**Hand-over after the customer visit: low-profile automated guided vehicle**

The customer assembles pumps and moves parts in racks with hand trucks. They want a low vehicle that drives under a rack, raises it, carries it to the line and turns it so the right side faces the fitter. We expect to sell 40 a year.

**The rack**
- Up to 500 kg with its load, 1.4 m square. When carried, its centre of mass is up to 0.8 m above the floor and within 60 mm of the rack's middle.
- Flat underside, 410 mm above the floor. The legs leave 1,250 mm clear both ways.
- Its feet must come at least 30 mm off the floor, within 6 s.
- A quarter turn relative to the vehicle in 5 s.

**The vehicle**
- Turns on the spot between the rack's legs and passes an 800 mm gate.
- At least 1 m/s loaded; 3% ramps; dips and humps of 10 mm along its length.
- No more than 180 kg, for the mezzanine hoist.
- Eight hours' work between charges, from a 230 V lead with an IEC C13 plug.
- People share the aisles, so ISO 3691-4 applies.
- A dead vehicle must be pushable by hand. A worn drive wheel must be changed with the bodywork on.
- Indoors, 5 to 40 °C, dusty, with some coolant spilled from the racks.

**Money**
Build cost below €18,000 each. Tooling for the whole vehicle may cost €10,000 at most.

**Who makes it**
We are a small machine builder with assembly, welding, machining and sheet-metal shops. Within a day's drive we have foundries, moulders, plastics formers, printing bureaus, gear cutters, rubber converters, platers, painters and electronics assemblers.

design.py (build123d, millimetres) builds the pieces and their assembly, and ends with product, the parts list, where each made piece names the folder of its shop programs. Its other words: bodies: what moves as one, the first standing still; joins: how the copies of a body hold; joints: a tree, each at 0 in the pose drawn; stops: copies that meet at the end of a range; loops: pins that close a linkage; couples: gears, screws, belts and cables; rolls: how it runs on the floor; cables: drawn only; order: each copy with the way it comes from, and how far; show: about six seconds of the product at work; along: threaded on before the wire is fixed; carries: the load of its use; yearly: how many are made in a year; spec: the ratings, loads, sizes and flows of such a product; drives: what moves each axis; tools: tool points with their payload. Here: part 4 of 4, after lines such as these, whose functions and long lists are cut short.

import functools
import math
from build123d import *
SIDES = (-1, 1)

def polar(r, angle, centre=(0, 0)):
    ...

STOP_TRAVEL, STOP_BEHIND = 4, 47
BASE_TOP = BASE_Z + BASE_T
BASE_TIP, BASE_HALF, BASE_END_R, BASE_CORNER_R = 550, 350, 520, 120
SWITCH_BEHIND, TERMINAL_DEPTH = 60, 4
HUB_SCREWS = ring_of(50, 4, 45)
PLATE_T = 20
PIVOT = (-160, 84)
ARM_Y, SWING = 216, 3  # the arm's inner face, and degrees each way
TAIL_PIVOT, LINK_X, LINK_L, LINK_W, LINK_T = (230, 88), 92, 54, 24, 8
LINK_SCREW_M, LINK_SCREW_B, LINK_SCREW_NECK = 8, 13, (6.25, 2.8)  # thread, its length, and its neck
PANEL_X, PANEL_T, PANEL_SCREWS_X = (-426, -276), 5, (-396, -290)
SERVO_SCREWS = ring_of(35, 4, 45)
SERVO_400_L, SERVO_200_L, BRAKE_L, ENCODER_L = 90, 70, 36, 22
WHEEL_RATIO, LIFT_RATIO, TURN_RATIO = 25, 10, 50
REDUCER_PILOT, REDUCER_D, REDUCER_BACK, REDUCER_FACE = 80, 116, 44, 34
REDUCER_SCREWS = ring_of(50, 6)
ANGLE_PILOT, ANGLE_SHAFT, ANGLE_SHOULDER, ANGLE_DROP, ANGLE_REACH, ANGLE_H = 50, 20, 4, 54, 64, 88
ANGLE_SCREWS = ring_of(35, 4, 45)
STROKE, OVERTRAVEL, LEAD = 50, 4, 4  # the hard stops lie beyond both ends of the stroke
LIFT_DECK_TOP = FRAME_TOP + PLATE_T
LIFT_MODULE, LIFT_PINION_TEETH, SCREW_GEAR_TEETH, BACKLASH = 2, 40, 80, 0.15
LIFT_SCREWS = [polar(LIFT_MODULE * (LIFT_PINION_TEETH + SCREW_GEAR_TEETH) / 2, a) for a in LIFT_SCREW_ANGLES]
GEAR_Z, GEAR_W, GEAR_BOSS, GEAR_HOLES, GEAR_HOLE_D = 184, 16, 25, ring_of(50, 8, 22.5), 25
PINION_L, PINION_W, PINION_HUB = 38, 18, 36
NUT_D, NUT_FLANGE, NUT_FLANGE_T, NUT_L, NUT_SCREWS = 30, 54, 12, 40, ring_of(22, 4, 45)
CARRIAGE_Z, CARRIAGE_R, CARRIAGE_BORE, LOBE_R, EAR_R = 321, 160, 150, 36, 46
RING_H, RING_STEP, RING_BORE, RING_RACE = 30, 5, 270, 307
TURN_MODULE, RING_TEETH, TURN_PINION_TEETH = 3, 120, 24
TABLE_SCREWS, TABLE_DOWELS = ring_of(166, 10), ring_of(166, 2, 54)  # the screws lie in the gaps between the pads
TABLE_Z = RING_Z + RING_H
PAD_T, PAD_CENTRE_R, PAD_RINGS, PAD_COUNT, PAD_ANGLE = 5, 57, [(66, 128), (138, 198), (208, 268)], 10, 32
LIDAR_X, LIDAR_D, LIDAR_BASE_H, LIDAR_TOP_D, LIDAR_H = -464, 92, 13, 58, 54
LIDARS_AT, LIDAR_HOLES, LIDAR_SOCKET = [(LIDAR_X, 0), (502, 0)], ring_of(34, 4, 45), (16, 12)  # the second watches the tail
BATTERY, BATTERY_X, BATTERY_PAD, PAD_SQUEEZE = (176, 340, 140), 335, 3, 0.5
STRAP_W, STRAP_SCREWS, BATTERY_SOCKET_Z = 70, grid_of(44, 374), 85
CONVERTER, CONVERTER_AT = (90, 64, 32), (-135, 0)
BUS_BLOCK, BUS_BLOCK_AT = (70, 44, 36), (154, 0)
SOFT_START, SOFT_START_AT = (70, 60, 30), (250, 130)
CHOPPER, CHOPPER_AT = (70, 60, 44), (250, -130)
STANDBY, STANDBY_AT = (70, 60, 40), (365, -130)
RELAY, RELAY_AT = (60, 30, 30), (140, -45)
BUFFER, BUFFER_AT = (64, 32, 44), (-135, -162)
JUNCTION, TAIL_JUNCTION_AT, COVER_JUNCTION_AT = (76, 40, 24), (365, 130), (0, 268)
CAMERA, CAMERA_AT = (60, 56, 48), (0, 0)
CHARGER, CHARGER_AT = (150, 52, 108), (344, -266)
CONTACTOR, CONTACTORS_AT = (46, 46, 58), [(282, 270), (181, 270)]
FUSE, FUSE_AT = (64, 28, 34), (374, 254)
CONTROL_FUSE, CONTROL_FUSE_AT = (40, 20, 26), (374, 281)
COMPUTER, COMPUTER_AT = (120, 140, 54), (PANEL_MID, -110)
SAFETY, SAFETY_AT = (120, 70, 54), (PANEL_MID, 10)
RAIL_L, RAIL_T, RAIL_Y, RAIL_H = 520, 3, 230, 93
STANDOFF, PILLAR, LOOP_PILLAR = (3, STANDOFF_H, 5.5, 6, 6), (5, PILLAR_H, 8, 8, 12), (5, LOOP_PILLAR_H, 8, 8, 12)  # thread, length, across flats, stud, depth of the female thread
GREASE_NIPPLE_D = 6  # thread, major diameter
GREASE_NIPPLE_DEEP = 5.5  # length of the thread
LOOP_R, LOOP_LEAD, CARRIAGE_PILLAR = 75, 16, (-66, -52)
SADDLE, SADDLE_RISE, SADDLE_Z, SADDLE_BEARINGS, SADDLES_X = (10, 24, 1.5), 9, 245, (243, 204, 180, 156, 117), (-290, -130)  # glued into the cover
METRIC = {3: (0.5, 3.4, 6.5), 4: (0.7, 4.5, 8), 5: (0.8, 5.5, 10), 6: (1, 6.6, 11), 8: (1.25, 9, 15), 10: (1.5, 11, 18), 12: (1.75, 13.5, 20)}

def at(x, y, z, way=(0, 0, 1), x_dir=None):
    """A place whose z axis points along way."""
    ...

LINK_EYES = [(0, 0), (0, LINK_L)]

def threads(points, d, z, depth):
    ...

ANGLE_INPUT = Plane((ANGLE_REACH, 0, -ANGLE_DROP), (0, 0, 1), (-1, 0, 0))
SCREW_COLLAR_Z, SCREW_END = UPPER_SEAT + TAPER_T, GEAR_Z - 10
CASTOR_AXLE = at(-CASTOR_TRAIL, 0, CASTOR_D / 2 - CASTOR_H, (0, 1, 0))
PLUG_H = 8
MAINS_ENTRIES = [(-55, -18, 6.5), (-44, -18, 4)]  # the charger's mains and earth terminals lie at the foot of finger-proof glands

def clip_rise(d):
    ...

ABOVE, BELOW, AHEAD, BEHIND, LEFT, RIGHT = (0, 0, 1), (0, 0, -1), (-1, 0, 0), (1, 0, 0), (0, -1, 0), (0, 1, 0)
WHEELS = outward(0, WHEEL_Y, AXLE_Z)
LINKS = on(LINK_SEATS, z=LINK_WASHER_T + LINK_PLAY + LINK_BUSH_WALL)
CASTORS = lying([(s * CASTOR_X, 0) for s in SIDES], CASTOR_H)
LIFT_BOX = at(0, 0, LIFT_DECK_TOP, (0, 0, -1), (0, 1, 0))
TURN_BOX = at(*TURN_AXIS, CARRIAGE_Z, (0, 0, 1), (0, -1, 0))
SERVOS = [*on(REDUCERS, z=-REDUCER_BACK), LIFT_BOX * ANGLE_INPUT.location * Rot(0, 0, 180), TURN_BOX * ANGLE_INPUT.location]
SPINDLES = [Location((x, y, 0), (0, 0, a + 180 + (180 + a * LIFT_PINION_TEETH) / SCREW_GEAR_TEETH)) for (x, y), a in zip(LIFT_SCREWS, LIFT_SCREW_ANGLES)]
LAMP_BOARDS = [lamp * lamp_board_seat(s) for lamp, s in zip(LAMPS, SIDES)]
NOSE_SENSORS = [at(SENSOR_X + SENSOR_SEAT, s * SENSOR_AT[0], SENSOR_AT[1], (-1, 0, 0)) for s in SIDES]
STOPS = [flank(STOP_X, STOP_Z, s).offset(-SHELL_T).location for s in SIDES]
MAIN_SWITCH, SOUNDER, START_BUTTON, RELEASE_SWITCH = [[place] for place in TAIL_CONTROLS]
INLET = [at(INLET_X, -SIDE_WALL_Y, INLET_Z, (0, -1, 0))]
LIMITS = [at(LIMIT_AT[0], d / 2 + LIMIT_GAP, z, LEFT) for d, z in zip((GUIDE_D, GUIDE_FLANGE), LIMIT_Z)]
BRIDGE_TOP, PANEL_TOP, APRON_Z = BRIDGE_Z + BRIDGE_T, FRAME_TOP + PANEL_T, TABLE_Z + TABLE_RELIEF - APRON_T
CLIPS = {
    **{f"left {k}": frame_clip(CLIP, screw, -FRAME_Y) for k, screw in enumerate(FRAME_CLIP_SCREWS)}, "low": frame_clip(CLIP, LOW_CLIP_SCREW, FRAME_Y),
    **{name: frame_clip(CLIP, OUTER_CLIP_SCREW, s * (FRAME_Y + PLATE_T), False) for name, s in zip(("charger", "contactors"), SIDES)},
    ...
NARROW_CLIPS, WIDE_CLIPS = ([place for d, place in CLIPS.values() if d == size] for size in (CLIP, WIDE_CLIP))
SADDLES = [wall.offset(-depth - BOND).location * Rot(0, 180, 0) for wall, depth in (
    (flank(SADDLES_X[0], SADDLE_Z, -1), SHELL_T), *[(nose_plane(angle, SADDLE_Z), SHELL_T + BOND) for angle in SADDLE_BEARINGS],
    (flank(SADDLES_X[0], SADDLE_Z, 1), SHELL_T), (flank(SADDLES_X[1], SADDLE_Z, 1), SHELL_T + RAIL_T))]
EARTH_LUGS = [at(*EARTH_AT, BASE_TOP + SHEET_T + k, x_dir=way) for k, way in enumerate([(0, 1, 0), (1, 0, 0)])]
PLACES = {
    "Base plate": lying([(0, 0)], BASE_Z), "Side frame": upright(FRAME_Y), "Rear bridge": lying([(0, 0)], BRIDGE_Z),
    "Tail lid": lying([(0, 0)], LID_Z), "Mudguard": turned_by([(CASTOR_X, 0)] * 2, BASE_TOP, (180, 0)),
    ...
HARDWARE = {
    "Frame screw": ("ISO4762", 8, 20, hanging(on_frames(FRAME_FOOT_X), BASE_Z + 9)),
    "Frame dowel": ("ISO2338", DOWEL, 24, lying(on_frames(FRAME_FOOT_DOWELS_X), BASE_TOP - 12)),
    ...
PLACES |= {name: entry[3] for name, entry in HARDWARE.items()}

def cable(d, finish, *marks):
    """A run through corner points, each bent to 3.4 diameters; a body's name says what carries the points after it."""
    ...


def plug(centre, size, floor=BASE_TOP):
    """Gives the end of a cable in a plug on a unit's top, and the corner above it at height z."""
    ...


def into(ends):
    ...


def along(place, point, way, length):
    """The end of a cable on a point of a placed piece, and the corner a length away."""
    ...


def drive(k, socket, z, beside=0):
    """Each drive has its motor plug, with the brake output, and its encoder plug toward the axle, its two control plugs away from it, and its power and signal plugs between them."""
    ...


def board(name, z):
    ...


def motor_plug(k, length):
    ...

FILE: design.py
def encoder_plug(k, length):
    return along(SERVOS[k], (0, 35, -10 - BRAKE_L - (SERVO_400_L, SERVO_200_L)[k == 3]), (0, 1, 0), length)


def angled_plug(k, point, length):
    """A wheel motor's plugs are angled, and their cables leave toward the tail."""
    side = -SIDES[k]
    return along(SERVOS[k], (side * point[0], *point[1:]), (side, 0, 0), length)


def brake_lead(k, length):
    """A wheel brake's own lead leaves it toward the tail."""
    side = -SIDES[k]
    return along(SERVOS[k], (side * 29, 0, -SERVO_400_L - 22), (side, 0, 0), length)


def battery_plug(dx, side, length):
    return along(PLACES["Battery"][0], (dx, side * (BATTERY[1] / 2 + 10), BATTERY_SOCKET_Z), (0, side, 0), length)


def behind(place, point, length):
    return along(place, point, (0, 0, -1), length)


def terminal(place, x, y, length, depth=STOP_BEHIND):
    return behind(place, (x, y, TERMINAL_DEPTH - depth), length)


def held(name, way, offset=(0, 0, 0), before=18, after=18):
    """The corners on both sides of a clip, for a cable that passes it along way, off the bundle's middle."""
    d, place = CLIPS[name]
    middle = Plane(place).from_local_coords((0, 0, clip_rise(d))) + offset
    return [middle - Vector(way) * before, middle + Vector(way) * after]


def along_frame(hand, angle, top=None):
    """A cable's run toward the nose through a side frame's clips, at an angle in the bundle or in its middle; with a top, it goes on up to the panel."""
    side, r = {"left": (-1, 3.7), "right": (1, 5.3)}[hand]
    y, z = (0, 0) if angle is None else polar(r, angle)
    first, second, last = (held(f"{hand} {k}", AHEAD, (0, side * y, z), 22, 20) for k in range(3))
    if top is None:
        return [first[0], second[1]]
    return [first[0], second[1], last[0], (RISER_X + z, last[1].Y, last[1].Z), (RISER_X + z, last[1].Y, top)]


def along_middle(y, z):
    return [held("middle 0", AHEAD, (0, y, z), 30)[0], held("middle 1", AHEAD, (0, y, z), after=24)[1]]


def up_riser(y, z, low):
    """From under the lift deck up through its window, and forward through the clip on it."""
    start, end = held("riser", AHEAD, (0, y, z), 38 + z, 22)
    return [(start.X, start.Y, low), start, end]


def lift_loop(d, finish, start, out, up, end):
    """A lead from the carriage round the free half turn, and down through the deck's window; out and up give its place in the bundle."""
    moving = held("carriage", BEHIND, (0, out, up), 12 + 2 * abs(out + 3.5), LOOP_LEAD)
    fixed, low = held("loop", AHEAD, (0, -out, up), LOOP_LEAD)[0], held("deck", RIGHT, (-up, 0, -out), after=48 - out)[1]
    apex = ["chassis", [round(v, 2) for v in fixed + Vector(LOOP_R + out, LOOP_R + out)], LEFT]
    first = cable(d, finish, "carriage", *start, *moving)
    rest = cable(d, finish, fixed, (low.X, fixed.Y, fixed.Z), (low.X, fixed.Y, low.Z), low, (low.X, low.Y, 185), *end)
    return first | {"through": [*first["through"], apex, *rest["through"]]}


def round_cover(first, angle, port, z):
    """From a saddle on through the rest, left to right round the nose, to the cover's junction box."""
    y, up = polar(4.1, angle)
    corners = [Plane(place).from_local_coords((s * 14, y, SADDLE_RISE + up)) for place in SADDLES[first:] for s in SIDES]
    return [*corners, (-70, corners[-1].Y - 10, z), *into(cover_junction(*port, z))]


RED, BLACK, GREY, ORANGE, GREEN, YELLOW, BLUE = (f"{colour} plastic" for colour in ("red", "black", "grey", "orange", "green", "yellow", "blue"))
TURN_DRIVE, LIFT_DRIVE, WHEEL_DRIVES = 0, 1, (2, 3)
RISER_X = PANEL_X[1] + 14  # the side bundles rise between the lift deck and the electrical panel
fuse, bus, converter, charger, camera = plug(FUSE_AT, FUSE), plug(BUS_BLOCK_AT, BUS_BLOCK), plug(CONVERTER_AT, CONVERTER), plug(CHARGER_AT, CHARGER), plug(CAMERA_AT, CAMERA)
control_fuse, soft_start, chopper, standby = plug(CONTROL_FUSE_AT, CONTROL_FUSE), plug(SOFT_START_AT, SOFT_START), plug(CHOPPER_AT, CHOPPER), plug(STANDBY_AT, STANDBY)
first_contactor, second_contactor = (plug(centre, CONTACTOR) for centre in CONTACTORS_AT)
computer, safety, mains = plug(COMPUTER_AT, COMPUTER, PANEL_TOP), plug(SAFETY_AT, SAFETY, PANEL_TOP), plug(CHARGER_AT, CHARGER, BASE_TOP - PLUG_H)
tail_junction, cover_junction = plug(TAIL_JUNCTION_AT, JUNCTION), plug(COVER_JUNCTION_AT, JUNCTION, LIFT_DECK_TOP + RAIL_T)
relay, buffer = plug(RELAY_AT, RELAY), plug(BUFFER_AT, BUFFER)
lidar = lambda y: along(PLACES["Lidar hood"][0], (0, y, LIDAR_H - LIDAR_BASE_H + LIDAR_SOCKET[1]), ABOVE, 18)
tail_lidar = lambda length: along(PLACES["Lidar hood"][1], (-LIDAR_SOCKET[0] / 2, 0, LIDAR_H - LIDAR_BASE_H + LIDAR_SOCKET[1] / 2), AHEAD, length)

POWER_CABLES = [
    cable(7, RED, *battery_plug(58, 1, 44), (352, 254, 205), *into(fuse(-22, 0, 140))),
    cable(7, RED, *fuse(22, 0, 130), *into(terminal(MAIN_SWITCH[0], -13, 19, 28, SWITCH_BEHIND))),
    cable(7, RED, *terminal(MAIN_SWITCH[0], 13, 19, 39, SWITCH_BEHIND), (385, 270, 112), *into(first_contactor(13, -2.5, 163))),
    cable(7, RED, *first_contactor(-13, 0, 146), *into(second_contactor(13, 0, 146))),
    cable(7, RED, *second_contactor(-13, 0, 148), (168, 172, 136), *into(soft_start(-22, 22, 136))),
    cable(7, RED, *soft_start(-22, -22, 140), (186, 98, 140), *into(bus(24, 12, 140))),
    cable(7, BLACK, *battery_plug(-58, 1, 41), *held("contactors", AHEAD, (0, 0, -2.4), 33, 20), (150, 221, 150), (150, 120, 133), *into(bus(8, 12, 133))),
    *[cable(7, BLACK, *bus(-8, s * 12, 124), *into(drive(k, "power", 124))) for s, k in zip(SIDES, WHEEL_DRIVES)],
    *[cable(7, BLACK, *bus(-24, s * 12, 135), *along_middle(s * 4, 0), *into(drive(k, "power", 130))) for s, k in zip(SIDES, (TURN_DRIVE, LIFT_DRIVE))],
    cable(7, BLACK, *bus(8, -12, 134), (186, -100, 134), *into(chopper(-22, 22, 134))),
    cable(4, RED, *first_contactor(13, 3.5, 140), *into(control_fuse(-12, 0, 140))),
    cable(4, RED, *control_fuse(12, 0, 190), (275, 232, 190), *held("contactors", AHEAD, (0, 2.3, 3), 18, 22), (138, 224, 148), (138, 150, 141), (138, 30, 143), *along_middle(2.1, 5.5),
          *into(converter(31, 23, 144))),
    cable(4, BLACK, *bus(24, -12, 150), *along_middle(-2.1, 5.5), *into(converter(19, 23, 144))),
    cable(6, BLACK, *converter(-20, 23, 128), *up_riser(0, 4, 150), *into(board("supply", 250))),
    cable(4, BLACK, *converter(-31, 23, 123), (-205, -30, 123), (-205, -162, 123), *into(buffer(-20, 0, 123))),
    cable(4, RED, *standby(22, 15, 118), (407, -85, 114), (407, 99, 102), *into(tail_junction(-28, -11, 102))),
]
BRAKE_CABLES = [
    cable(4, RED, *standby(22, -15, 127), (415, -169.5, 127), *into(terminal(RELEASE_SWITCH[0], -7.5, 13, 22))),
    cable(4, RED, *terminal(RELEASE_SWITCH[0], -7.5, -13, 241), (196, -169.5, 108), (196, -95, 108), *into(relay(22, 0, 108))),
    cable(4, ORANGE, *drive(WHEEL_DRIVES[0], "brake", 113), *into(relay(-10, -7, 113))),
    cable(4, ORANGE, *drive(WHEEL_DRIVES[1], "brake", 114), (112, -15, 114), *into(relay(-10, 7, 114))),
    cable(4, ORANGE, "rocker", *brake_lead(0, 16), "chassis", (85, -56, 108), *into(relay(-22, -7, 108))),
    cable(4, ORANGE, "rocker", *brake_lead(1, 16), "chassis", (88, 40, 108), (88, -24, 108), *into(relay(-22, 7, 108))),
]
MAINS_CABLES = [
    # The mains lead rises upright beside the swinging tail arm, and turns in to its clip only above it.
    cable(6, "white plastic", *behind(INLET[0], (0, -1.7, -24), 43), (190, -249, 136), *held("charger", BEHIND, (0, -2.7, 0), 32, 22), *into(mains(*MAINS_ENTRIES[0][:2], 210))),
    cable(3, GREEN, *behind(INLET[0], (0, 3.2, -24), 32), *into(along(EARTH_LUGS[0], (17, 0, 2.3), (1, 0, 0), 22))),
    cable(3, GREEN, *along(EARTH_LUGS[1], (17, 0, 2.3), (1, 0, 0), 15), (266, -302, 184), *into(mains(*MAINS_ENTRIES[1][:2], 184))),
    cable(6, BLACK, *charger(50, -18, 205), *into(battery_plug(58, -1, 50))),
]
MOTOR_CABLES = [
    *[cable(7, ORANGE, "rocker", *angled_plug(k, (10, 35, 14 - SERVO_400_L), 24), "chassis", *into(drive(unit, "motor", 142))) for k, unit in enumerate(WHEEL_DRIVES)],
    *[cable(5, GREEN, "rocker", *angled_plug(k, (8, 31, -10 - BRAKE_L - SERVO_400_L), 24), "chassis", *into(drive(unit, "encoder", 140))) for k, unit in enumerate(WHEEL_DRIVES)],
    cable(7, ORANGE, *motor_plug(2, 100), (-140, 130, 190), *into(drive(LIFT_DRIVE, "motor", 150))),
    cable(5, GREEN, *encoder_plug(2, 28), (-63, 135, 245), (-127, 120, 245), (-127, 120, 155), *into(drive(LIFT_DRIVE, "encoder", 125))),
    lift_loop(7, ORANGE, motor_plug(3, 22), 3.5, 0, into(drive(TURN_DRIVE, "motor", 150))),
    lift_loop(5, GREEN, [*encoder_plug(3, 28), (-140, -125, 260)], -3.5, -3, into(drive(TURN_DRIVE, "encoder", 125))),
]
CONTROL_CABLES = [
    cable(5, GREY, *drive(LIFT_DRIVE, "outer", 125), *up_riser(3.6, -3, 160), *into(board("drives", 250))),
    cable(5, GREY, *drive(LIFT_DRIVE, "inner", 116), (-195, 0, 116), *into(drive(TURN_DRIVE, "inner", 116))),
    cable(5, GREY, *drive(WHEEL_DRIVES[0], "outer", 130), *along_frame("left", 180), *into(drive(TURN_DRIVE, "outer", 130))),
    cable(5, GREY, *drive(WHEEL_DRIVES[0], "inner", 116), (205, 0, 116), *into(drive(WHEEL_DRIVES[1], "inner", 116))),
    cable(5, GREY, *board("computer", 290), (-362, 55, 290), *into(computer(-14, 58, 290))),
    cable(5, GREY, *board("safety", 290), *into(safety(0, -24, 290))),
    cable(4, GREY, *battery_plug(-58, -1, 26), (205, -160, 264), (205, -160, 158), (160, -184, 156), *along_frame("left", 36, 298), *into(computer(14, 58, 298))),
    cable(4, GREY, *behind(LIMITS[0], (0, 0, -56), 22), (205, 100, 153), (140, 176, 153), *along_frame("right", 180), *into(drive(LIFT_DRIVE, "signals", 130, -6))),
    cable(4, GREY, *behind(LIMITS[1], (0, 0, -56), 22), (205, 113, 158), (145, 180, 158), *along_frame("right", 120), *into(drive(LIFT_DRIVE, "signals", 142, 6))),
    lift_loop(4, GREY, behind(PLACES["Proximity switch"][2], (0, 0, -56), 24), -3.5, 3, into(drive(TURN_DRIVE, "signals", 140))),
    cable(5, BLUE, *camera(0, 0, 129.7), along_middle(0, -5.6)[1], (-175, 0, 130), (-192, 50, 135), *up_riser(-3.6, -3, 160), (-270, 70, 245), (-270, 55, 290), *into(computer(40, 58, 290))),
    *[cable(5, colour, *lidar(s * 3), *held("lidar", ABOVE, (0, s * 2.8, 0), 20, 104), *into(unit)) for s, colour, unit in ((-1, BLUE, computer(-40, 58, 294)), (1, YELLOW, safety(-44, -24, 294)))],
    cable(4, YELLOW, *charger(0, -18, 192), *held("charger", AHEAD, (0, 3, 0), 30, 38), (184, -188, 149), *along_frame("left", 324, 310), *into(safety(22, -24, 310))),
    cable(4, YELLOW, *chopper(-22, -22, 135), (150, -172, 155), *along_frame("left", 108, 316), *into(safety(-22, -24, 316))),
    cable(4, YELLOW, *drive(WHEEL_DRIVES[0], "signals", 134), *along_frame("left", 252, 304), *into(safety(44, -24, 304))),
    cable(4, YELLOW, *drive(WHEEL_DRIVES[1], "signals", 140), (130, 172, 147), *along_frame("right", None, 296), *into(safety(22, 24, 296))),
    cable(4, YELLOW, *first_contactor(0, -17, 176), *held("contactors", AHEAD, (0, -2.3, 3), 20, 33), (189, 185, 160), *along_frame("right", 60, 292), *into(safety(44, 24, 292))),
    cable(4, YELLOW, *second_contactor(0, -17, 152), (181, 188, 152), *along_frame("right", 0, 301), *into(safety(0, 24, 301))),
]
TAIL_CABLES = [
    cable(4, GREY, *terminal(SOUNDER[0], -7.5, 13, 12), *into(tail_junction(28, -11, 101))),
    cable(5, YELLOW, *tail_lidar(71), (423, 98, 108), *into(tail_junction(14, -11, 108))),
    cable(4, YELLOW, *terminal(START_BUTTON[0], 7.5, 13, 20), (417, 101, 102), *into(tail_junction(0, -11, 102))),
    cable(4, YELLOW, *terminal(RELEASE_SWITCH[0], 7.5, 13, 25), (412, 100, 107), *into(tail_junction(-14, -11, 107))),
    cable(5, YELLOW, *tail_junction(-14, 11, 105), *held("low", AHEAD, (0, 2.8, 0), 25, 25), (235, 180, 122), (160, 184, 128), *along_frame("right", 300, 305), *into(safety(-22, 24, 305))),
    cable(5, GREY, *tail_junction(-28, 11, 105), *held("low", AHEAD, (0, -2.8, 0), 20, 25), (235, 174, 122), (160, 178, 128), *along_frame("right", 240, 284), *into(board("tail", 284))),
]
COVER_CABLES = [
    cable(4, YELLOW, *terminal(STOPS[0], -7.5, -13, 20), (-262, -245, 250), *round_cover(0, 270, (-28, 11), 277)),
    cable(4, BLACK, *behind(LAMP_BOARDS[0], (0, 0, 0), 24), (-475, -100, 255), *round_cover(3, 30, (28, 11), 297)),
    cable(4, GREY, *behind(NOSE_SENSORS[0], (0, 0, -10), 20), (-450, -137, 215), *round_cover(3, 150, (14, 11), 292)),
    cable(4, GREY, *behind(NOSE_SENSORS[1], (0, 0, -10), 20), (-450, 137, 175), (-478, 130, 228), *round_cover(4, 210, (-14, 11), 282)),
    cable(4, BLACK, *behind(LAMP_BOARDS[1], (0, 0, 0), 24), (-440, 225, 262), *round_cover(5, 330, (0, 11), 287)),
    cable(4, YELLOW, *terminal(STOPS[1], -7.5, -13, 20), (-190, 250, 245), *round_cover(7, 90, (28, -11), 302)),
    cable(5, YELLOW, *cover_junction(-28, -11, 290), (-90, 222, 250), (-135, 220, 240), *held("cover", AHEAD, (0, -2.8, 0), 28, 45), (-246, 160, 311), *into(safety(-44, 24, 311))),
    cable(5, GREY, *cover_junction(-14, -11, 298), (-90, 231, 262), (-140, 226, 242), *held("cover", AHEAD, (0, 2.8, 0), 23, 50), (-275, 166, 262), *into(board("cover", 262))),
]


# ---------------------------------------------------------------- the product

def each(*names):
    return [f"{name}-{k + 1}" for name in names for k in range(len(PLACES[name]))]


def nth(numbers, *names):
    return [f"{name}-{k}" for name in names for k in ([numbers] if isinstance(numbers, int) else numbers)]


def put(names, way=(0, 0, 1), travel=330):
    return {"put": list(names), "from": [round(v, 4) for v in way], "travel": travel}


def axis_of(copy, sign=1):
    name, _, k = copy.rpartition("-")
    return tuple(sign * v for v in Plane(PLACES[name][int(k) - 1]).z_dir)


def fit(names, sign=1, travel=60):
    """Steps that bring copies in along their own axes."""
    ways = {}
    for copy in names:
        ways.setdefault(tuple(round(v, 4) + 0.0 for v in axis_of(copy, sign)), []).append(copy)
    return [put(group, way, travel) for way, group in ways.items()]


def clip_parts(name):
    """A clip's band, liner and screw."""
    k = list(CLIPS).index(name) + 1
    return [*(nth(k, "Clip band", "Clip liner") if k <= len(NARROW_CLIPS) else nth(k - len(NARROW_CLIPS), "Wide clip band", "Wide clip liner")), f"Clip screw-{k}"]


def made(material, finish, *names):
    return {name: {"folder": name.lower().replace(" ", "_"), "material": material, "finish": finish} for name in names}


def unit(sold_as, parts):
    """The parts of one bought unit: material, finish, grams and threads."""
    return {name: {"bought": sold_as, "material": p[0], "finish": p[1], "grams": p[2], **({"threads": p[3]} if len(p) > 3 else {})} for name, p in parts.items()}


def thread(male, d, pitch, z0, z1):
    return [{"male": male, "d": d, "pitch": pitch, "from": [0, 0, z0], "to": [0, 0, z1]}]


def standard_entry(standard, d, length, places):
    return {"bought": f"{standard} {'' if standard in ('ISO2338', 'TAPPING') else 'M'}{d}" + (f"x{length}" if length else "")}


def post_threads(d, length, flats, stud, depth):
    pitch = METRIC[d][0]
    return thread(True, d, pitch, -1.5 * pitch, -stud) + thread(False, d, pitch, length, length - depth)


def servo_unit(sold_as, prefix, grams):
    return unit(sold_as, {f"{prefix} case": ("aluminium", "black paint", grams[0]), f"{prefix} stator": ("copper", "copper", grams[1]), f"{prefix} rotor": ("steel", "bright steel", grams[2]),
                          f"{prefix} brake": ("steel", "zinc steel", 450), f"{prefix} encoder": ("pa6", "black plastic", 70)})


def angle_unit(sold_as, prefix):
    motor_holes = [{"male": False, "d": 5, "pitch": 0.8, "from": list(ANGLE_INPUT.from_local_coords((x, y, 0))), "to": list(ANGLE_INPUT.from_local_coords((x, y, 12)))} for x, y in SERVO_SCREWS]
    return unit(sold_as, {f"{prefix} case": ("aluminium", "blue paint", 1400, threads(ANGLE_SCREWS, 6, 0, -15) + motor_holes),
                          f"{prefix} output": ("steel", "bright steel", 700, threads([(0, 0)], 8, ANGLE_SHOULDER + PINION_L - 2, -19)), f"{prefix} input": ("steel", "bright steel", 120)})


def panel_unit(sold_as, body, finish, nut, contacts, grams):
    return unit(sold_as, {body: ("pa6", finish, 20, thread(True, 22, 1.5, -13, -0.5)), nut: ("pa6", "grey plastic", 4, thread(False, 22, 1.5, -6, 0)), contacts: ("pa6", "grey plastic", grams)})


STOP_BUTTON = "low-head mushroom emergency stop, 22 mm hole, 40 mm head, twist release, two NC contacts 24 V 3 A"
PAD_NAMES = ["Centre pad", "Inner pad", "Inner corner pad", "Inner notched pad", "Middle pad", "Middle corner pad", "Middle notched pad", "Outer pad"]
PIECES = {
    **made("aluminium 6061-T6", "dark grey anodised aluminium", "Base plate", "Load plate"),
    **made("aluminium 6061-T6", "aluminium", "Side frame", "Rear bridge", "Rocker arm", "Castor beam", "Tail arm", "Tail beam", "Lift deck", "Carriage", "Bearing housing", "Wheel hub"),
    **made("aluminium 5052-H32", "aluminium", "Electrical panel", "Bulkhead", "Shell rail", "Gear pan"),
    **made("steel DC01", "#1c1c1e paint", "Scanner wall"),
    **made("steel DC01", "#4c4d49 paint", "Tail wall", "Tail lid", "Mudguard", "Left wall", "Right wall", "Battery tray", "Battery strap", "Limit bracket"),
    **made("structural steel S355", "zinc steel", "End washer", "Stop washer", "Rocker link"),
    **made("aluminium 5052-H32", "#1c1c1e paint", "Apron"),
    **made("steel DC01", "#5a6070 paint", "Well plate"),
    **made("steel C45", "bright steel", "Pivot pin", "Guide post", "Bearing spacer"),
    **made("alloy steel 42CrMo4", "blackened steel", "Screw gear", "Lift pinion", "Turn pinion"),
    **made("phosphor bronze", "bronze", "Pivot bush", "Guide bush"),
    **made("cast polyurethane", "#e0554c rubber", "Tread"),
    **made("rubber NBR", "#353535 rubber", *PAD_NAMES, "Battery pad"),
    **made("ABS", "#161616 plastic", "Shell"),
    **made("ABS", "#858585 plastic", "Left band", "Right band"),
    **made("PETG", "#7c7c7c paint", "Left mask", "Right mask"),
    **made("ASA", "#7c7c7c paint", "Left bezel", "Right bezel"),
    **made("ASA", "#202020 plastic", "Left recess", "Right recess"),
    **made("acrylic", "white plastic", "Lens"),
    **made("FR4", "green", "Lamp board", "Interface board"),
    **servo_unit("brushless servo motor 48 V 400 W, 1.27 N m, 3000 rpm, 60 mm flange, with 24 V 1.3 N m brake and multiturn absolute safety encoder, IP65", "Servo", (350, 620, 360)),
    **servo_unit("brushless servo motor 48 V 200 W, 0.64 N m, 3000 rpm, 60 mm flange, with 24 V 0.64 N m brake and multiturn absolute encoder, IP65", "Turn servo", (290, 420, 240)),
    **unit("planetary wheel gearbox 25:1, 40 N m rated, 80 N m accelerating, flange output on taper roller bearings for 400 kg, oil seal, clamp hub 14", {
        "Reducer case": ("aluminium", "aluminium", 1100, threads(REDUCER_SCREWS, 6, 0, 14) + threads(SERVO_SCREWS, 5, -REDUCER_BACK, 12)),
        "Reducer output": ("steel", "#1c1c1c paint", 2100, threads(HUB_SCREWS, 10, REDUCER_FACE, -14)), "Reducer input": ("steel", "bright steel", 120)}),
    **angle_unit("right-angle hypoid gearbox 10:1, 30 N m, keyed shaft 20, clamp hub 14", "Lift gearbox"),
    **angle_unit("right-angle hypoid gearbox 50:1, 45 N m rated, 70 N m accelerating, keyed shaft 20, clamp hub 14", "Turn gearbox"),
    **unit("lead screw set Tr20x4, whirled, with collar, bearing journal and flanged bronze nut", {
        "Lift screw": ("steel C45", "bright steel", 410, thread(True, 12, 1.75, SCREW_END, GEAR_Z + 1)), "Lift nut": ("bronze", "bronze", 310, threads(NUT_SCREWS, 5, 0, -NUT_FLANGE_T))}),
    **unit("taper roller bearing 30203, 17 x 40 x 13.25", {"Bearing cup": ("bearing steel 100Cr6", "ground steel", 25), "Bearing cone": ("bearing steel 100Cr6", "ground steel", 50)}),
    **unit("rotary shaft seal 25 x 40 x 7, type A, nbr", {"Shaft seal": ("rubber", "black rubber", 11.8)}),
    **unit("grease nipple M6, DIN 71412 A, straight", {"Grease nipple": ("zinc steel", "zinc steel", 3.1, thread(True, GREASE_NIPPLE_D, 1, -GREASE_NIPPLE_DEEP, 0))}),
    **unit("end cap 60 x 8, steel covered with nbr", {"Wheel cap": ("rubber", "#1c1c1c rubber", 28)}),
    **unit("parallel key DIN6885 A 5 x 5 x 16, steel C45", {"Gear key": ("steel C45", "bright steel", 2.92)}),
    **unit("four-point ball slewing ring bearing 270 x 366 x 30, sealed, outer gear module 3, 120 teeth", {
        "Inner ring": ("alloy steel 42CrMo4", "bright steel", 3300), "Gear ring": ("alloy steel 42CrMo4", "bright steel", 5100, threads(TABLE_SCREWS, 6, RING_H, -16))}),
    **unit("heavy swivel castor, top plate 100 x 100, 100 x 36 polyurethane, 350 kg", {
        "Castor plate": ("steel", "#b9a75c paint", 520), "Castor fork": ("steel", "#b9a75c paint", 510), "Castor hub": ("aluminium", "aluminium", 380), "Castor tyre": ("polyurethane", "#e0554c plastic", 120)}),
    **unit("eye bolt DIN580 M10, 230 kg, steel C15E, zinc-plated", {"Eye bolt": ("forged steel C15E", "chrome", 93, thread(True, 10, 1.5, -17, 0))}),
    **unit("safety laser scanner 270 degrees, 24 V 4 W, eight field sets on four select inputs, two OSSD outputs and Ethernet", {
        "Lidar base": ("aluminium", "#2c2c2c paint", 230, threads(LIDAR_HOLES, 4, 0, 9)), "Lidar hood": ("PC", "#141414 plastic", 170)}),
    **unit("time-of-flight obstacle sensor 24 V 1 W, PNP output", {"Nose sensor": ("ABS", "#4a4620 plastic", 22), "Sensor window": ("PC", "#2a2a33 plastic", 1)}),
    **panel_unit(STOP_BUTTON, "Stop body", "black plastic", "Stop nut", "Stop contacts", 28),
    **unit(STOP_BUTTON, {"Stop head": ("pa6", "#e0502c plastic", 14), "Stop legend": ("pa6", "yellow plastic", 1)}),
    **panel_unit("rotary main switch 60 V 63 A DC, 22 mm hole", "Main switch", "red plastic", "Main switch nut", "Main switch contacts", 130),
    **panel_unit("start push button 22 mm, 24 V, 1 NO", "Start button", "green plastic", "Start button nut", "Start button contacts", 25),
    **panel_unit("brake release key switch 22 mm, 24 V 3 A, 2 positions, 1 NO + 1 NC", "Release switch", "black plastic", "Release switch nut", "Release switch contacts", 45),
    **panel_unit("warning buzzer with flashing lamp, 22 mm, 24 V 1 W, 85 dB", "Sounder", "#e0a020 plastic", "Sounder nut", "Sounder body", 20),
    **unit("flanged mains inlet C14 with raised rim, 250 V 10 A", {"Inlet": ("pa6", "black plastic", 12)}),
    **unit("insulating boot for a C14 inlet", {"Inlet boot": ("rubber", "black rubber", 8)}),
    **unit("hardened dowel pin 12 m6 x 40, steel, ISO 8734", {"Stop pin": ("hardened steel, 60 HRC", "ground steel", 35.51)}),
    **unit("shoulder screw 10 x 10, M8, ISO 7379, 12.9", {"Link screw": ("hardened steel 12.9", "blackened steel", 20, thread(True, LINK_SCREW_M, METRIC[LINK_SCREW_M][0], -LINK_SCREW_B, -LINK_SCREW_NECK[1]))}),
    **unit("flanged composite bush 10 x 12 x 9, flange 18", {"Link bush": ("mild steel strip with sintered bronze and PTFE lining", "tin-plated steel", 3.4)}),
    **unit("self-adhesive wiper lip profile 8 x 4, nbr, cut to 1780 and bonded into a ring", {"Collar wiper": ("rubber NBR", "black rubber", 35)}),
    **unit("P-clip 12 mm, band 12 wide, rubber-lined steel, M5", {"Clip band": ("zinc steel", "zinc steel", 5.9), "Clip liner": ("rubber", "black rubber", 1.3)}),
    **unit("rubber-lined pipe clip DIN 3016, 16 x 12, for M5", {"Wide clip band": ("zinc steel", "zinc steel", 6.8), "Wide clip liner": ("rubber", "black rubber", 1.7)}),
    **unit("self-adhesive cable saddle for a bundle of 13 mm", {"Cable saddle": ("pa6", "white plastic", 1)}),
    **unit("clip-on edge trim with sponge bead, for 5 mm sheet, cut to 340", {"Edge trim": ("rubber EPDM", "black rubber", 40)}),
    **unit("thick washer DIN 7349 M6, 17 x 3, zinc steel", {"Rail washer": ("mild steel", "zinc steel", 4.6)}),
    **unit("spring lock washer M4, DIN 127 B, 4.1 x 7.6 x 0.9", {"Earth washer": ("zinc steel", "zinc steel", 0.186)}),
    **unit("bare earth cable lug for an M4 stud, 1.5 mm2", {"Earth lug": ("copper", "tin", 1)}),
    **unit("inductive proximity switch M12, 24 V PNP, flush, factor 1: 4 mm range on all metals", {"Proximity switch": ("brass", "nickel", 25, thread(True, 12, 1, -50, 0))}),
    **unit("hex lock nut M12x1, 15 across flats, 2.5 high", {"Sensor nut": ("brass", "nickel", 1.9, thread(False, 12, 1, 0, 2.5))}),
    **unit("male-female hexagon standoff M3 x 10 + 6, 5.5 across flats, brass", {"Standoff": ("brass", "brass", 2.23, post_threads(*STANDOFF))}),
    **unit("male-female hexagon standoff M5 x 70 + 8, 8 across flats, brass", {"Pillar": ("brass", "brass", 32, post_threads(*PILLAR))}),
    **unit("male-female hexagon standoff M5 x 50 + 8, 8 across flats, brass", {"Loop pillar": ("brass", "brass", 23, post_threads(*LOOP_PILLAR))}),
    **unit("lithium iron phosphate battery pack 48 V 30 Ah, 60 A, with protection board, thermistor and RS485 charge gauge", {"Battery": ("steel", "#24467a paint", 15000)}),
    **unit("battery charger 230 V to 54.6 V 6 A, 360 W, fused, with thermal cut-out and drive-away interlock contacts", {"Charger": ("aluminium", "aluminium", 1300)}),
    **unit("servo drive 48 V, 12 A, 36 A peak, CANopen, with quick stop, safe torque off, limit inputs, encoder output and 24 V brake output", {"Servo drive": ("aluminium", "black paint", 350)}),
    **unit("DC-DC converter 48 V to 24 V 10 A, 240 W, fused", {"Converter": ("aluminium", "aluminium", 380)}),
    **unit("two-pole bus block 60 V 100 A with five branch fuses, four of 20 A and one of 15 A", {"Bus block": ("pa6", "grey plastic", 190)}),
    **unit("soft-start module 60 V 60 A: 22 ohm precharge resistor with bypass switch", {"Soft start": ("aluminium", "aluminium", 220)}),
    **unit("brake chopper 56 V with 2 ohm resistor, 50 W, 1500 W peak, with thermal switch that opens at 100 C", {"Brake chopper": ("aluminium", "aluminium", 320)}),
    **unit("standby battery pack NiMH 24 V 1 Ah, fused, with trickle charger", {"Standby pack": ("ABS", "grey plastic", 420)}),
    **unit("relay module, coil 24 V 1 W, four changeover contacts 24 V 3 A, with suppressor diodes", {"Release relay": ("pa6", "grey plastic", 70)}),
    **unit("supercapacitor buffer module 24 V 5 A, 2.5 F, fused", {"Buffer": ("pa6", "grey plastic", 170)}),
    **unit("junction box IP67 with ten keyed M8 sockets and caps for the free ones, 24 V 4 A", {"Junction box": ("pa6", "grey plastic", 110)}),
    **unit("DC contactor 100 A, coil 24 V 3 W, with mirror contact", {"Contactor": ("pa6", "black plastic", 200)}),
    **unit("fuse holder with main fuse 58 V 60 A", {"Fuse holder": ("pa6", "black plastic", 80)}),
    **unit("fuse holder with blade fuse 58 V 10 A", {"Control fuse": ("pa6", "black plastic", 25)}),
    **unit("fanless navigation computer 24 V 25 W, with CAN, RS485, Ethernet, Wi-Fi, eight 24 V digital inputs and outputs, and inertial sensor", {"Computer": ("aluminium", "dark grey paint", 1100)}),
    **unit("two-channel safety controller 24 V 4 W, with speed monitor for two encoders and delayed 2 A outputs", {"Safety controller": ("pa6", "yellow plastic", 300)}),
    **unit("floor code camera 24 V 4 W with ring light, Ethernet", {"Floor camera": ("aluminium", "blue paint", 220)}),
    **{name: standard_entry(*entry) for name, entry in HARDWARE.items()},
}

SERVO_FIXED = ("Servo case", "Servo stator", "Servo brake", "Servo encoder")
TURN_SERVO_FIXED = ("Turn servo case", "Turn servo stator", "Turn servo brake", "Turn servo encoder")
HANDS, ENDS = ("left", "right"), ("front", "rear")
BODIES = {
    "chassis": ["Base plate-1"],
    "rocker": [*each("Rocker arm", "Castor beam", "Horn screw", "Horn dowel", "Reducer case", "Reducer screw"), "Castor plate-1",
               *nth((1, 2), "Pivot bush", "Grease nipple", *SERVO_FIXED), *nth((2, 4), "Link screw", "Link washer"), *nth(range(1, 5), "Castor screw"), *nth(range(1, 9), "Servo screw")],
    "tail rocker": [*each("Tail arm", "Tail beam", "Beam screw", "Beam dowel", "Stop pin", "Set screw"), "Castor plate-2",
                    *nth((3, 4), "Pivot bush", "Grease nipple"), *nth((1, 3), "Link screw", "Link washer"), *nth(range(5, 9), "Castor screw")],
    **{f"{hand} link": [*nth(k, "Rocker link"), *nth((2 * k - 1, 2 * k), "Link bush")] for k, hand in enumerate(HANDS, 1)},
    **{f"{hand} wheel": [*nth(k, "Wheel hub", "Tread", "Wheel cap", "Reducer output"), *nth(range(4 * k - 3, 4 * k + 1), "Wheel screw")] for k, hand in enumerate(HANDS, 1)},
    **{f"{hand} rotor": nth(k, "Servo rotor", "Reducer input") for k, hand in enumerate(HANDS, 1)},
    **{f"{end} fork": nth(k, "Castor fork") for k, end in enumerate(ENDS, 1)},
    **{f"{end} roller": nth(k, "Castor hub", "Castor tyre") for k, end in enumerate(ENDS, 1)},
    "carriage": [*each("Carriage", "Lift nut", "Nut screw", "Guide bush", "Guide screw", "Inner ring", "Ring screw", "Ring dowel", "Turn gearbox case", *TURN_SERVO_FIXED),
                 *nth(range(5, 9), "Gearbox screw"), *nth(range(13, 17), "Servo screw"), "Proximity switch-3", *nth((5, 6), "Sensor nut"), *nth((8, 9, 10), "Grease nipple"),
                 "Loop pillar-2", *clip_parts("carriage")],
    "turntable": each("Load plate", "Apron", "Apron screw", "Gear ring", "Table screw", "Table dowel", "Home target", "Eye bolt", *PAD_NAMES),
    **{f"screw {k}": [*nth(k, "Lift screw", "Bearing spacer", "Gear key", "Screw gear", "Gear washer", "Gear nut"), *nth((k, k + 3), "Bearing cone")] for k in (1, 2, 3)},
    "lift pinion": ["Lift pinion-1", "Lift gearbox output-1", *nth(1, "End washer", "Pinion screw")],
    "lift rotor": ["Servo rotor-3", "Lift gearbox input-1"],
    "turn pinion": ["Turn pinion-1", "Turn gearbox output-1", *nth(2, "End washer", "Pinion screw")],
    "turn rotor": ["Turn servo rotor-1", "Turn gearbox input-1"],
    **{f"{hand} stop": nth(k, "Stop head", "Stop legend") for k, hand in enumerate(HANDS, 1)},
}


def hinge(name, parent, place, axis, **more):
    return {"name": name, "type": "hinge", "on": parent, "moves": name, "at": list(place.position), "axis": list(axis), **more}


Y_AXIS, Z_AXIS = (0, 1, 0), (0, 0, 1)
JOINTS = [
    # The rockers leave 0 only where the floor is uneven: their range takes the drive wheels 16 mm above or below the line of the castors, and the foot of a 10% ramp.
    hinge("rocker", "chassis", at(PIVOT[0], 0, PIVOT[1]), Y_AXIS, range=[-SWING, SWING]),
    hinge("tail rocker", "chassis", at(TAIL_PIVOT[0], 0, TAIL_PIVOT[1]), Y_AXIS),
    *[hinge(f"{hand} link", "rocker", place * Pos(*LINK_EYES[1]), Y_AXIS) for hand, place in zip(HANDS, LINKS)],
    *[hinge(f"{hand} {part}", "rocker", place, Y_AXIS) for part, places in (("wheel", WHEELS), ("rotor", SERVOS)) for hand, place in zip(HANDS, places)],
    *[hinge(f"{end} fork", parent, place, Z_AXIS) for end, parent, place in zip(ENDS, ("rocker", "tail rocker"), CASTORS)],
    *[hinge(f"{end} roller", f"{end} fork", place * CASTOR_AXLE, Y_AXIS) for end, place in zip(ENDS, CASTORS)],
    {"name": "lift", "type": "slide", "on": "chassis", "moves": "carriage", "at": [0, 0, CARRIAGE_Z], "axis": Z_AXIS, "range": [-OVERTRAVEL, STROKE + OVERTRAVEL]},
    *[hinge(f"screw {k}", "chassis", at(x, y, LIFT_DECK_TOP), Z_AXIS) for k, (x, y) in enumerate(LIFT_SCREWS, 1)],
    hinge("lift pinion", "chassis", LIFT_BOX, Z_AXIS),
    hinge("lift rotor", "chassis", SERVOS[2], Y_AXIS),
    hinge("turntable", "carriage", at(0, 0, TABLE_Z), Z_AXIS),
    hinge("turn pinion", "carriage", TURN_BOX, Z_AXIS),
    hinge("turn rotor", "carriage", SERVOS[3], Y_AXIS),
    *[{"name": f"{hand} stop", "type": "slide", "on": "chassis", "moves": f"{hand} stop", "at": list(place.position), "axis": axis_of(f"Stop head-{k}", -1), "range": [0, STOP_TRAVEL],
       "holds_by": nth(k, "Stop head", "Stop body")} for k, (hand, place) in enumerate(zip(HANDS, STOPS), 1)],
]
LIFT_GEARING = SCREW_GEAR_TEETH / LIFT_PINION_TEETH
COUPLES = [
    *[{"follows": f"{hand} rotor", "drive": f"{hand} wheel", "ratio": WHEEL_RATIO, "between": nth(k, "Reducer input", "Reducer output"), "unit": True} for k, hand in enumerate(HANDS, 1)],
    *[{"follows": f"screw {k}", "drive": "lift", "ratio": -360 / LEAD, "between": nth(k, "Lift screw", "Lift nut"), "unit": True} for k in (1, 2, 3)],
    # The pinion drives all three screw gears alike; one mesh is listed for the three
    {"follows": "lift pinion", "drive": "screw 1", "ratio": -LIFT_GEARING, "between": ["Lift pinion-1", "Screw gear-1"]},
    {"follows": "lift rotor", "drive": "lift pinion", "ratio": LIFT_RATIO, "between": ["Lift gearbox input-1", "Lift gearbox output-1"], "unit": True},
    {"follows": "turn pinion", "drive": "turntable", "ratio": -RING_TEETH / TURN_PINION_TEETH, "between": ["Turn pinion-1", "Gear ring-1"]},
    {"follows": "turn rotor", "drive": "turn pinion", "ratio": TURN_RATIO, "between": ["Turn gearbox input-1", "Turn gearbox output-1"], "unit": True},
]
JOINS = [
    *[[f"Tread-{k}", f"Wheel hub-{k}", "overmould"] for k in (1, 2)],
    *[[f"{name}-{k}", f"{holder}-{k}", "press"] for k in (1, 2) for name, holder in (
        ("Pivot bush", "Rocker arm"), ("Horn dowel", "Rocker arm"), ("Wheel cap", "Wheel hub"), ("Beam dowel", "Tail arm"), ("Deck dowel", "Side frame"))],
    *[[f"Pivot bush-{k + 2}", f"Tail arm-{k}", "press"] for k in (1, 2)],
    *[[f"Link bush-{k}", f"Rocker link-{(k + 1) // 2}", "press"] for k in range(1, 5)],
    *[[f"Frame dowel-{k}", f"Side frame-{(k + 1) // 2}", "press"] for k in range(1, 5)],
    *[[dowel, holder, "press"] for name, holder in (("Ring dowel", "Inner ring-1"), ("Table dowel", "Gear ring-1")) for dowel in each(name)],
    *[[f"Shaft seal-{k + end}", f"Bearing housing-{k}", "press"] for k in (1, 2, 3) for end in (0, 3)],
    ["Inlet boot-1", "Inlet-1", "press"],
    *[[f"Edge trim-{k}", f"Bulkhead-{k}", "clamp"] for k in (1, 2)],
    *[[rotor, hub, "clamp"] for rotor, hub in zip(each("Servo rotor", "Turn servo rotor"), each("Reducer input", "Lift gearbox input", "Turn gearbox input"))],
    *[[copy, "Load plate-1", "glue"] for copy in each(*PAD_NAMES)],
    ["Battery pad-1", "Battery strap-1", "glue"],
    *[[copy, "Shell-1", "glue"] for copy in each("Left mask", "Right mask", "Left band", "Right band", "Left recess", "Right recess", "Collar wiper")],
    *[[saddle, "Shell-1", "glue"] for saddle in each("Cable saddle")[:-1]], [each("Cable saddle")[-1], "Shell rail-2", "glue"],
    *[join for k, hand in enumerate(("Left", "Right"), 1) for join in ([f"{hand} bezel-1", f"{hand} mask-1", "glue"], [f"Lens-{k}", f"{hand} bezel-1", "glue"])],
]

CASTOR_PARTS, REDUCER_PARTS = ("Castor plate", "Castor fork", "Castor hub", "Castor tyre"), ("Reducer case", "Reducer output", "Reducer input")


def group(name, *steps):
    return {"group": name, "steps": list(steps)}


def drive_unit(k):
    out = (0, SIDES[k - 1], 0)
    return group(f"{HANDS[k - 1]} drive", put(nth(k, "Rocker arm")), put(nth(k, "Horn dowel"), BELOW, 40), put(nth(k, "Pivot bush"), out, 40), *fit(nth(k, "Grease nipple")),
                 put(nth(k, *REDUCER_PARTS), out, 60), *fit(nth(range(6 * k - 5, 6 * k + 1), "Reducer screw")), put(nth(k, "Servo rotor", *SERVO_FIXED), (0, -out[1], 0), 50),
                 *fit(nth(range(4 * k - 3, 4 * k + 1), "Servo screw")))


def tail_arm(k):
    return group(f"{HANDS[k - 1]} tail arm", put(nth(k, "Tail arm")), *fit(nth(k, "Beam dowel")), put(nth(k + 2, "Pivot bush"), (0, SIDES[k - 1], 0), 40), *fit(nth(k + 2, "Grease nipple")))


def gearmotor(name, k, motor):
    return group(f"{name.lower()} gearmotor", put(each(*[f"{name} gearbox {part}" for part in ("case", "output", "input")])), put(motor, axis_of(motor[0], -1), 50),
                 *fit(nth(range(4 * k - 3, 4 * k + 1), "Servo screw")))


def from_inside(names, sign=1):
    """Steps that bring copies up into the cover, and outward onto a rail."""
    return [{"put": step["put"], "path": [[round(16 * v, 2) for v in step["from"]], [0, round(100 * step["from"][1]), 0], [0, 0, -240]]} for step in fit(names, sign)]


def panel_control(front, nut, contacts):
    return [put(front, axis_of(nut), 30), *fit([nut], -1, 30), *fit([contacts], -1, 20)]


def clips(*names):
    return [step for name in names for parts in (clip_parts(name)[:2], clip_parts(name)[2:]) for step in fit(parts, 1, 30)]


def headlight(k, hand):
    return [put([f"{hand} bezel-1"], axis_of(f"{hand} bezel-1"), 40), *fit(nth(k, "Lamp board"), 1, 30), *fit(nth((2 * k - 1, 2 * k), "Lamp screw"), 1, 30),
            put(nth(k, "Lens"), axis_of(f"{hand} bezel-1"), 20)]


ORDER = [
    drive_unit(1), drive_unit(2), tail_arm(1), tail_arm(2),
    *[group(f"{hand} link", put(nth(k, "Rocker link")), *fit(nth((2 * k - 1, 2 * k), "Link bush"), 1, 20)) for k, hand in enumerate(HANDS, 1)],
    group("rocker frame", put(each("Castor beam")), put(nth(1, *CASTOR_PARTS), BELOW, 30), *fit(nth(range(1, 5), "Castor screw")),
          put(["@left drive"], ABOVE, 200), put(["@right drive"], ABOVE, 200), *fit(each("Horn screw"))),
    *[group(f"{hand} frame", put(nth(k, "Side frame")), put(nth((2 * k - 1, 2 * k), "Frame dowel"), BELOW, 30), *fit(nth(k, "Deck dowel")),
            *clips(*[f"{hand} {n}" for n in range(3)], *more)) for k, (hand, more) in enumerate(zip(HANDS, ([], ["low"])), 1)],
    *[group(f"{end} bulkhead", put(nth(k, "Bulkhead")), put(nth(k, "Edge trim"), ABOVE, 30), *clips(*more)) for k, (end, more) in enumerate(zip(ENDS, (["lidar"], [])), 1)],
    group("rear castor", put(each("Tail beam")), put(nth(2, *CASTOR_PARTS), BELOW, 30), *fit(nth(range(5, 9), "Castor screw"))),
    *[group(f"{hand} tyre", put(nth(k, "Wheel hub")), {"put": nth(k, "Tread"), "in_place": "poured"}, *fit(nth(k, "Wheel cap"))) for k, hand in enumerate(HANDS, 1)],
    group("inlet wall", put(each("Left wall")), *fit(each("Inlet")), *fit(each("Inlet screw")), *fit(each("Inlet nut")), *fit(each("Inlet boot"), -1)),
    group("switch wall", put(each("Tail wall")), *[step for name, back in (("Main switch", "contacts"), ("Sounder", "body"), ("Start button", "contacts"), ("Release switch", "contacts"))
                                                   for step in panel_control(each(name), f"{name} nut-1", f"{name} {back}-1")]),

    gearmotor("Lift", 3, nth(3, "Servo rotor", *SERVO_FIXED)), gearmotor("Turn", 4, each("Turn servo rotor", *TURN_SERVO_FIXED)),
    group("lift carriage", put(each("Carriage")), put(["@turn gearmotor"], BELOW, 60), *fit(nth(range(5, 9), "Gearbox screw")),
          put(each("Turn pinion"), ABOVE, 60), *fit(nth(2, "End washer")), *fit(nth(2, "Pinion screw")),
          *fit(["Proximity switch-3"], -1), *fit(nth((5, 6), "Sensor nut")), *fit(["Loop pillar-2"]), *clips("carriage")),
    group("lift", put(each("Lift deck")), *fit(each("Bearing housing")), *fit(each("Housing screw")), *fit(nth((5, 6, 7), "Grease nipple"), 1, 20),
          *[step for k in (1, 2, 3) for step in fit(nth(k, "Bearing cup", "Bearing cone"))], *fit(nth((1, 2, 3), "Shaft seal")),
          *[put(nth(k, "Lift screw", "Lift nut"), ABOVE, 100) for k in (1, 2, 3)], put(each("Bearing spacer"), BELOW, 80),
          *[step for k in (4, 5, 6) for step in fit(nth(k, "Bearing cup", "Bearing cone"))], *fit(nth((4, 5, 6), "Shaft seal"), -1),
          *[put(nth(k, "Gear key"), Plane(place).x_dir, 15) for k, place in enumerate(SPINDLES, 1)],
          put(["@lift gearmotor"], ABOVE, 180), *fit(nth(range(1, 5), "Gearbox screw")), put(each("Screw gear"), BELOW, 50), *fit(each("Gear washer")), *fit(each("Gear nut")),
          *fit(each("Guide post")), *fit(nth((3, 4, 5), "End washer")), *fit(each("Post screw")), *clips("deck", "cover", "riser"),
          *fit(each("Limit bracket")), *fit(each("Bracket screw")), put(nth((1, 2), "Sensor nut"), ABOVE, 120), *fit(nth((1, 2), "Proximity switch"), -1), *fit(nth((3, 4), "Sensor nut")),
          put(each("Guide bush"), ABOVE, 120), *fit(nth((8, 9, 10), "Grease nipple"), 1, 20), *fit(["Loop pillar-1"]), *clips("loop"),
          # The carriage is lowered onto the loose bushes and nuts. Each screw is turned until its nut bears, all are tightened, and only then does the pinion tie the screws together.
          put(["@lift carriage"]), *fit(each("Guide screw", "Nut screw")), *fit(each("Stop washer")), *fit(each("Stop screw")),
          put(each("Lift pinion"), BELOW, 60), *fit(nth(1, "End washer")), *fit(nth(1, "Pinion screw")), put(each("Gear pan"), BELOW, 60), *fit(each("Pan screw"))),
    group("slewing ring", put(each("Inner ring", "Gear ring")), put(each("Ring dowel"), BELOW, 30), *fit(each("Table dowel"))),
    group("strap", put(each("Battery strap")), put(each("Battery pad"), BELOW, 200)),
    *[group(f"{hand.lower()} sensor", put([f"{hand} recess-1"]), put(nth(k, "Nose sensor", "Sensor window"), BEHIND, 30), *fit(nth((2 * k - 1, 2 * k), "Sensor screw")))
      for k, hand in enumerate(("Left", "Right"), 1)],
    group("wired rail", put(["Shell rail-2"]), put(["Junction box-2", each("Cable saddle")[-1]], LEFT, 100), *fit(each("Junction screw"), 1, 20), *fit(each("Junction nut"))),
    group("cover", put(each("Shell")), put(["Shell rail-1"], BELOW, 240), put(["@wired rail"], BELOW, 240), *fit(each("Shell screw")), *from_inside(each("Shell washer")), *from_inside(each("Shell nut")),
          *fit(each("Collar wiper"), 1, 20), *fit(each("Cable saddle")[:-1], 1, 20), *fit(each("Left band", "Right band"), 1, 120), put(each("Left mask"), AHEAD, 60), put(each("Right mask"), AHEAD, 60),
          *headlight(1, "Left"), *headlight(2, "Right"), put(["@left sensor"], AHEAD, 90), put(["@right sensor"], AHEAD, 90),
          *fit(each("Stop body", "Stop head", "Stop legend"), 1, 30), *from_inside(each("Stop nut"), -1), *from_inside(each("Stop contacts"), -1)),

    put(each("Base plate")), put(each("Scanner wall")), put(["@inlet wall"]), put(each("Right wall")), put(["@switch wall"]), *fit(each("Wall screw")[:-4]),
    {"put": ["@rocker frame"], "path": [[14, 0, 0], [0, 0, 330]]}, put(["@left frame"]), put(["@right frame"]), *fit(each("Frame screw")),
    *[{"put": [f"@{hand} tail arm"], "path": [[36, 0, 0], [0, 0, 330]]} for hand in HANDS],
    *fit(each("Pivot pin"), -1, 75), *fit(each("Pin screw")), *fit(each("Stop pin")), *fit(each("Set screw")), *clips("charger", "contactors"),
    *fit(each("Link washer")), put(["@left link"], LEFT, 30), put(["@right link"], RIGHT, 30), *fit(each("Link screw")),
    put(each("Well plate")), *fit(each("Wall screw")[-4:]), put(each("Mudguard")), *fit(each("Guard screw")),
    put(["@left tyre"], LEFT, 100), put(["@right tyre"], RIGHT, 100), *fit(each("Wheel screw")),
    *[put(nth(k, "Lidar base", "Lidar hood")) for k in (1, 2)], *fit(each("Lidar screw")), *fit(each("Pillar")), *clips("middle 0", "middle 1"),
    {"put": each("Contactor"), "path": [[0, 0, 6], [0, 6, 0], [0, 0, 330]]},
    put([*each("Servo drive", "Converter", "Bus block", "Floor camera", "Charger", "Fuse holder", "Control fuse", "Soft start", "Brake chopper", "Standby pack",
               "Release relay", "Buffer"), "Junction box-1"]),
    *[put([copy]) for copy in each("Earth lug", "Earth washer")], *fit(each("Unit screw", "Earth screw")),
    put(["@rear castor"]), *fit(each("Beam screw")), put(each("Rear bridge")), *fit(each("Bridge screw")),
    put(["@rear bulkhead"]), put(each("Tail lid")), *fit(nth((3, 4), "Bulkhead screw")),
    put(each("Electrical panel")), *fit(each("Panel screw")),
    put(["@lift"]), *fit(each("Deck screw")), put(["@slewing ring"], ABOVE, 60), *fit(each("Ring screw")),
    put(each("Computer", "Safety controller")), *fit(each("Controller screw", "Standoff")),
    put(each("Interface board")), *fit(each("Board screw")), put(["@front bulkhead"], AHEAD, 60), *fit(nth((1, 2), "Bulkhead screw")),
    put(each("Battery tray")), put(each("Battery")), put(["@strap"]), *fit(each("Strap screw")),
    # The cover is centred on the slewing ring before its screws are tightened. For service the table comes off by its ten screws: the rail screws,
    # the two plugs of the cover's junction box, the lift's nipples and the tops of its nuts then lie open inside the collar.
    put(["@cover"]), *fit(each("Rail washer")), *fit(each("Rail screw")),
    group("table", put(each("Load plate")), *fit(each("Home target")), put(each("Apron"), BELOW, 30), *fit(each("Apron screw")), put(each(*PAD_NAMES), ABOVE, 30), *fit(each("Eye bolt"))),
    put(["@table"], ABOVE, 90), *fit(each("Table screw")),
]

product = {
    "name": "Low-profile under-ride guided vehicle",
    "yearly": 40,
    "pieces": PIECES,
    "bodies": BODIES,
    "joins": JOINS,
    "joints": JOINTS,
    "couples": COUPLES,
    "stops": [*[{"joint": "rocker", "at": s * SWING, "between": ["Stop pin-1", "Side frame-1"]} for s in SIDES],
              {"joint": "lift", "at": -OVERTRAVEL, "between": ["Guide bush-1", "Guide post-1"]}, {"joint": "lift", "at": STROKE + OVERTRAVEL, "between": ["Guide bush-1", "Stop washer-1"]}],
    "loops": [{"between": [f"{hand} link", "tail rocker"], "at": list(place.position), "axis": Y_AXIS} for hand, place in zip(HANDS, LINKS)],
    "rolls": {"along": [-1, 0, 0], "wheels": [["left wheel", "Tread-1"], ["right wheel", "Tread-2"], ["front roller", "Castor tyre-1"], ["rear roller", "Castor tyre-2"]]},
    # Wheels: 1.27 N m x 25 x 0.9. Lift: 1.27 N m x 10 x 2 x 0.82 into Tr20x4 screws at 0.35; its drive limits the peak to twice that. Turntable: 0.64 N m x 50 x 5 x 0.75.
    "drives": [*[{"joint": f"{hand} wheel", "by": nth(k, "Servo stator", "Servo rotor"), "rated": 28, "peak": 80, "speed": 720, "brake": True} for k, hand in enumerate(HANDS, 1)],
               {"joint": "lift", "by": ["Servo stator-3", "Servo rotor-3"], "rated": 11000, "peak": 22000, "speed": 10, "brake": True},
               {"joint": "turntable", "by": ["Turn servo stator-1", "Turn servo rotor-1"], "rated": 120, "peak": 300, "speed": 72, "brake": True}],
    "tools": [{"on": "Load plate-1", "at": [0, 0, TABLE_Z + PLATE_T + PAD_T], "payload_kg": 500}],
    "carries": [{"on": each("Outer pad"), "newtons": 4900}],
    # 230 V, 2 A: a sheathed lead from the inlet's boot to the fused charger; earth goes to the screw that ties wall and base plate, and on to the charger. It feeds 54.6 V, 6 A into the battery's charge socket.
    # 48 V, 60 A: battery, main fuse, main switch, two contactors in series, soft start (2.5 A until the drives are charged), bus block (10 mm2). Four 20 A branches (2 x 2.5 mm2) feed the servo drives.
    # A fifth, of 15 A, feeds the chopper, which takes what a full battery can't take back (510 J a loaded stop, 7 A rms). Its thermal switch makes the safety controller open both contactors.
    # 24 V, 10 A: converter, tapped ahead of the contactors through the control fuse; the interface board fuses it for the computer, safety controller and brakes, drives' logic, and sensors, sounder and headlights.
    # The buffer holds that rail up for 2 s after the battery trips or the main switch is turned, so that such a stop is ramped too.
    # 24 V standby pack, charged from that rail: the key switch at the tail feeds it to the release relay. At rest the relay joins each wheel brake to its drive's brake output; pulled in, it takes both
    # poles of both brakes off the drives and onto the pack, so that a dead vehicle can be pushed and nothing is fed back. The key's second contact bars the drives.
    # Each of the four motors (left wheel, right wheel, lift, turntable) has its own drive, 12 A and 36 A peak: orange for phases (1.5 mm2) and brake, green for the encoder. The leads of the lift's loop are rated for flexing at 7.5 d.
    # A grey chain takes CAN, 24 V, quick stop, both torque-off channels and the brakes' 24 V from the interface board through the four drives. The lift's limit switches and the turntable's home end at their own drives.
    # Yellow, to the safety controller: both stop buttons, start button, release key, both wheel encoders, the charger's interlock (no travel while mains is present), the chopper's thermal switch,
    # coils and mirror contacts of both contactors, and both scanners' supply, outputs and field selection.
    # A stop, by button or scanner, is of category 1: the drives brake at 0.8 m/s2, and at standstill or after 1.7 s the controller takes away torque, opens the contactors and cuts the brakes' 24 V.
    # It picks the scanners' fields by the wheels' speed and direction, and grants the computer the narrow docking field, reversing and turning on the spot only under 0.3 m/s, with the sounder on.
    # To the computer: Ethernet of the nose scanner and the floor camera, which it also feeds (blue), the battery's gauge, and by the interface board two nose sensors, headlights and sounder (grey).
    # The cover's six leads end in its junction box, and the tail's in another; each box has one yellow and one grey lead. Between the clips the leads are tied to each other.
    "cables": POWER_CABLES + BRAKE_CABLES + MAINS_CABLES + MOTOR_CABLES + CONTROL_CABLES + TAIL_CABLES + COVER_CABLES,
    "order": ORDER,
    "show": [{"light": True, "seconds": 0.3}, {"move": {"roll": 600}, "seconds": 1.5}, {"move": {"lift": STROKE}, "seconds": 1.5}, {"move": {"turntable": 90}, "seconds": 1.5},
             {"move": {"roll": 0}, "seconds": 1.5}, {"move": {"lift": 0}, "seconds": 1}],
    "spec": {"size": [2 * BASE_TIP, 2 * BASE_HALF, 430], "grams": 150000, "volts": 48, "watts": 1400, "run_hours": 8},
}
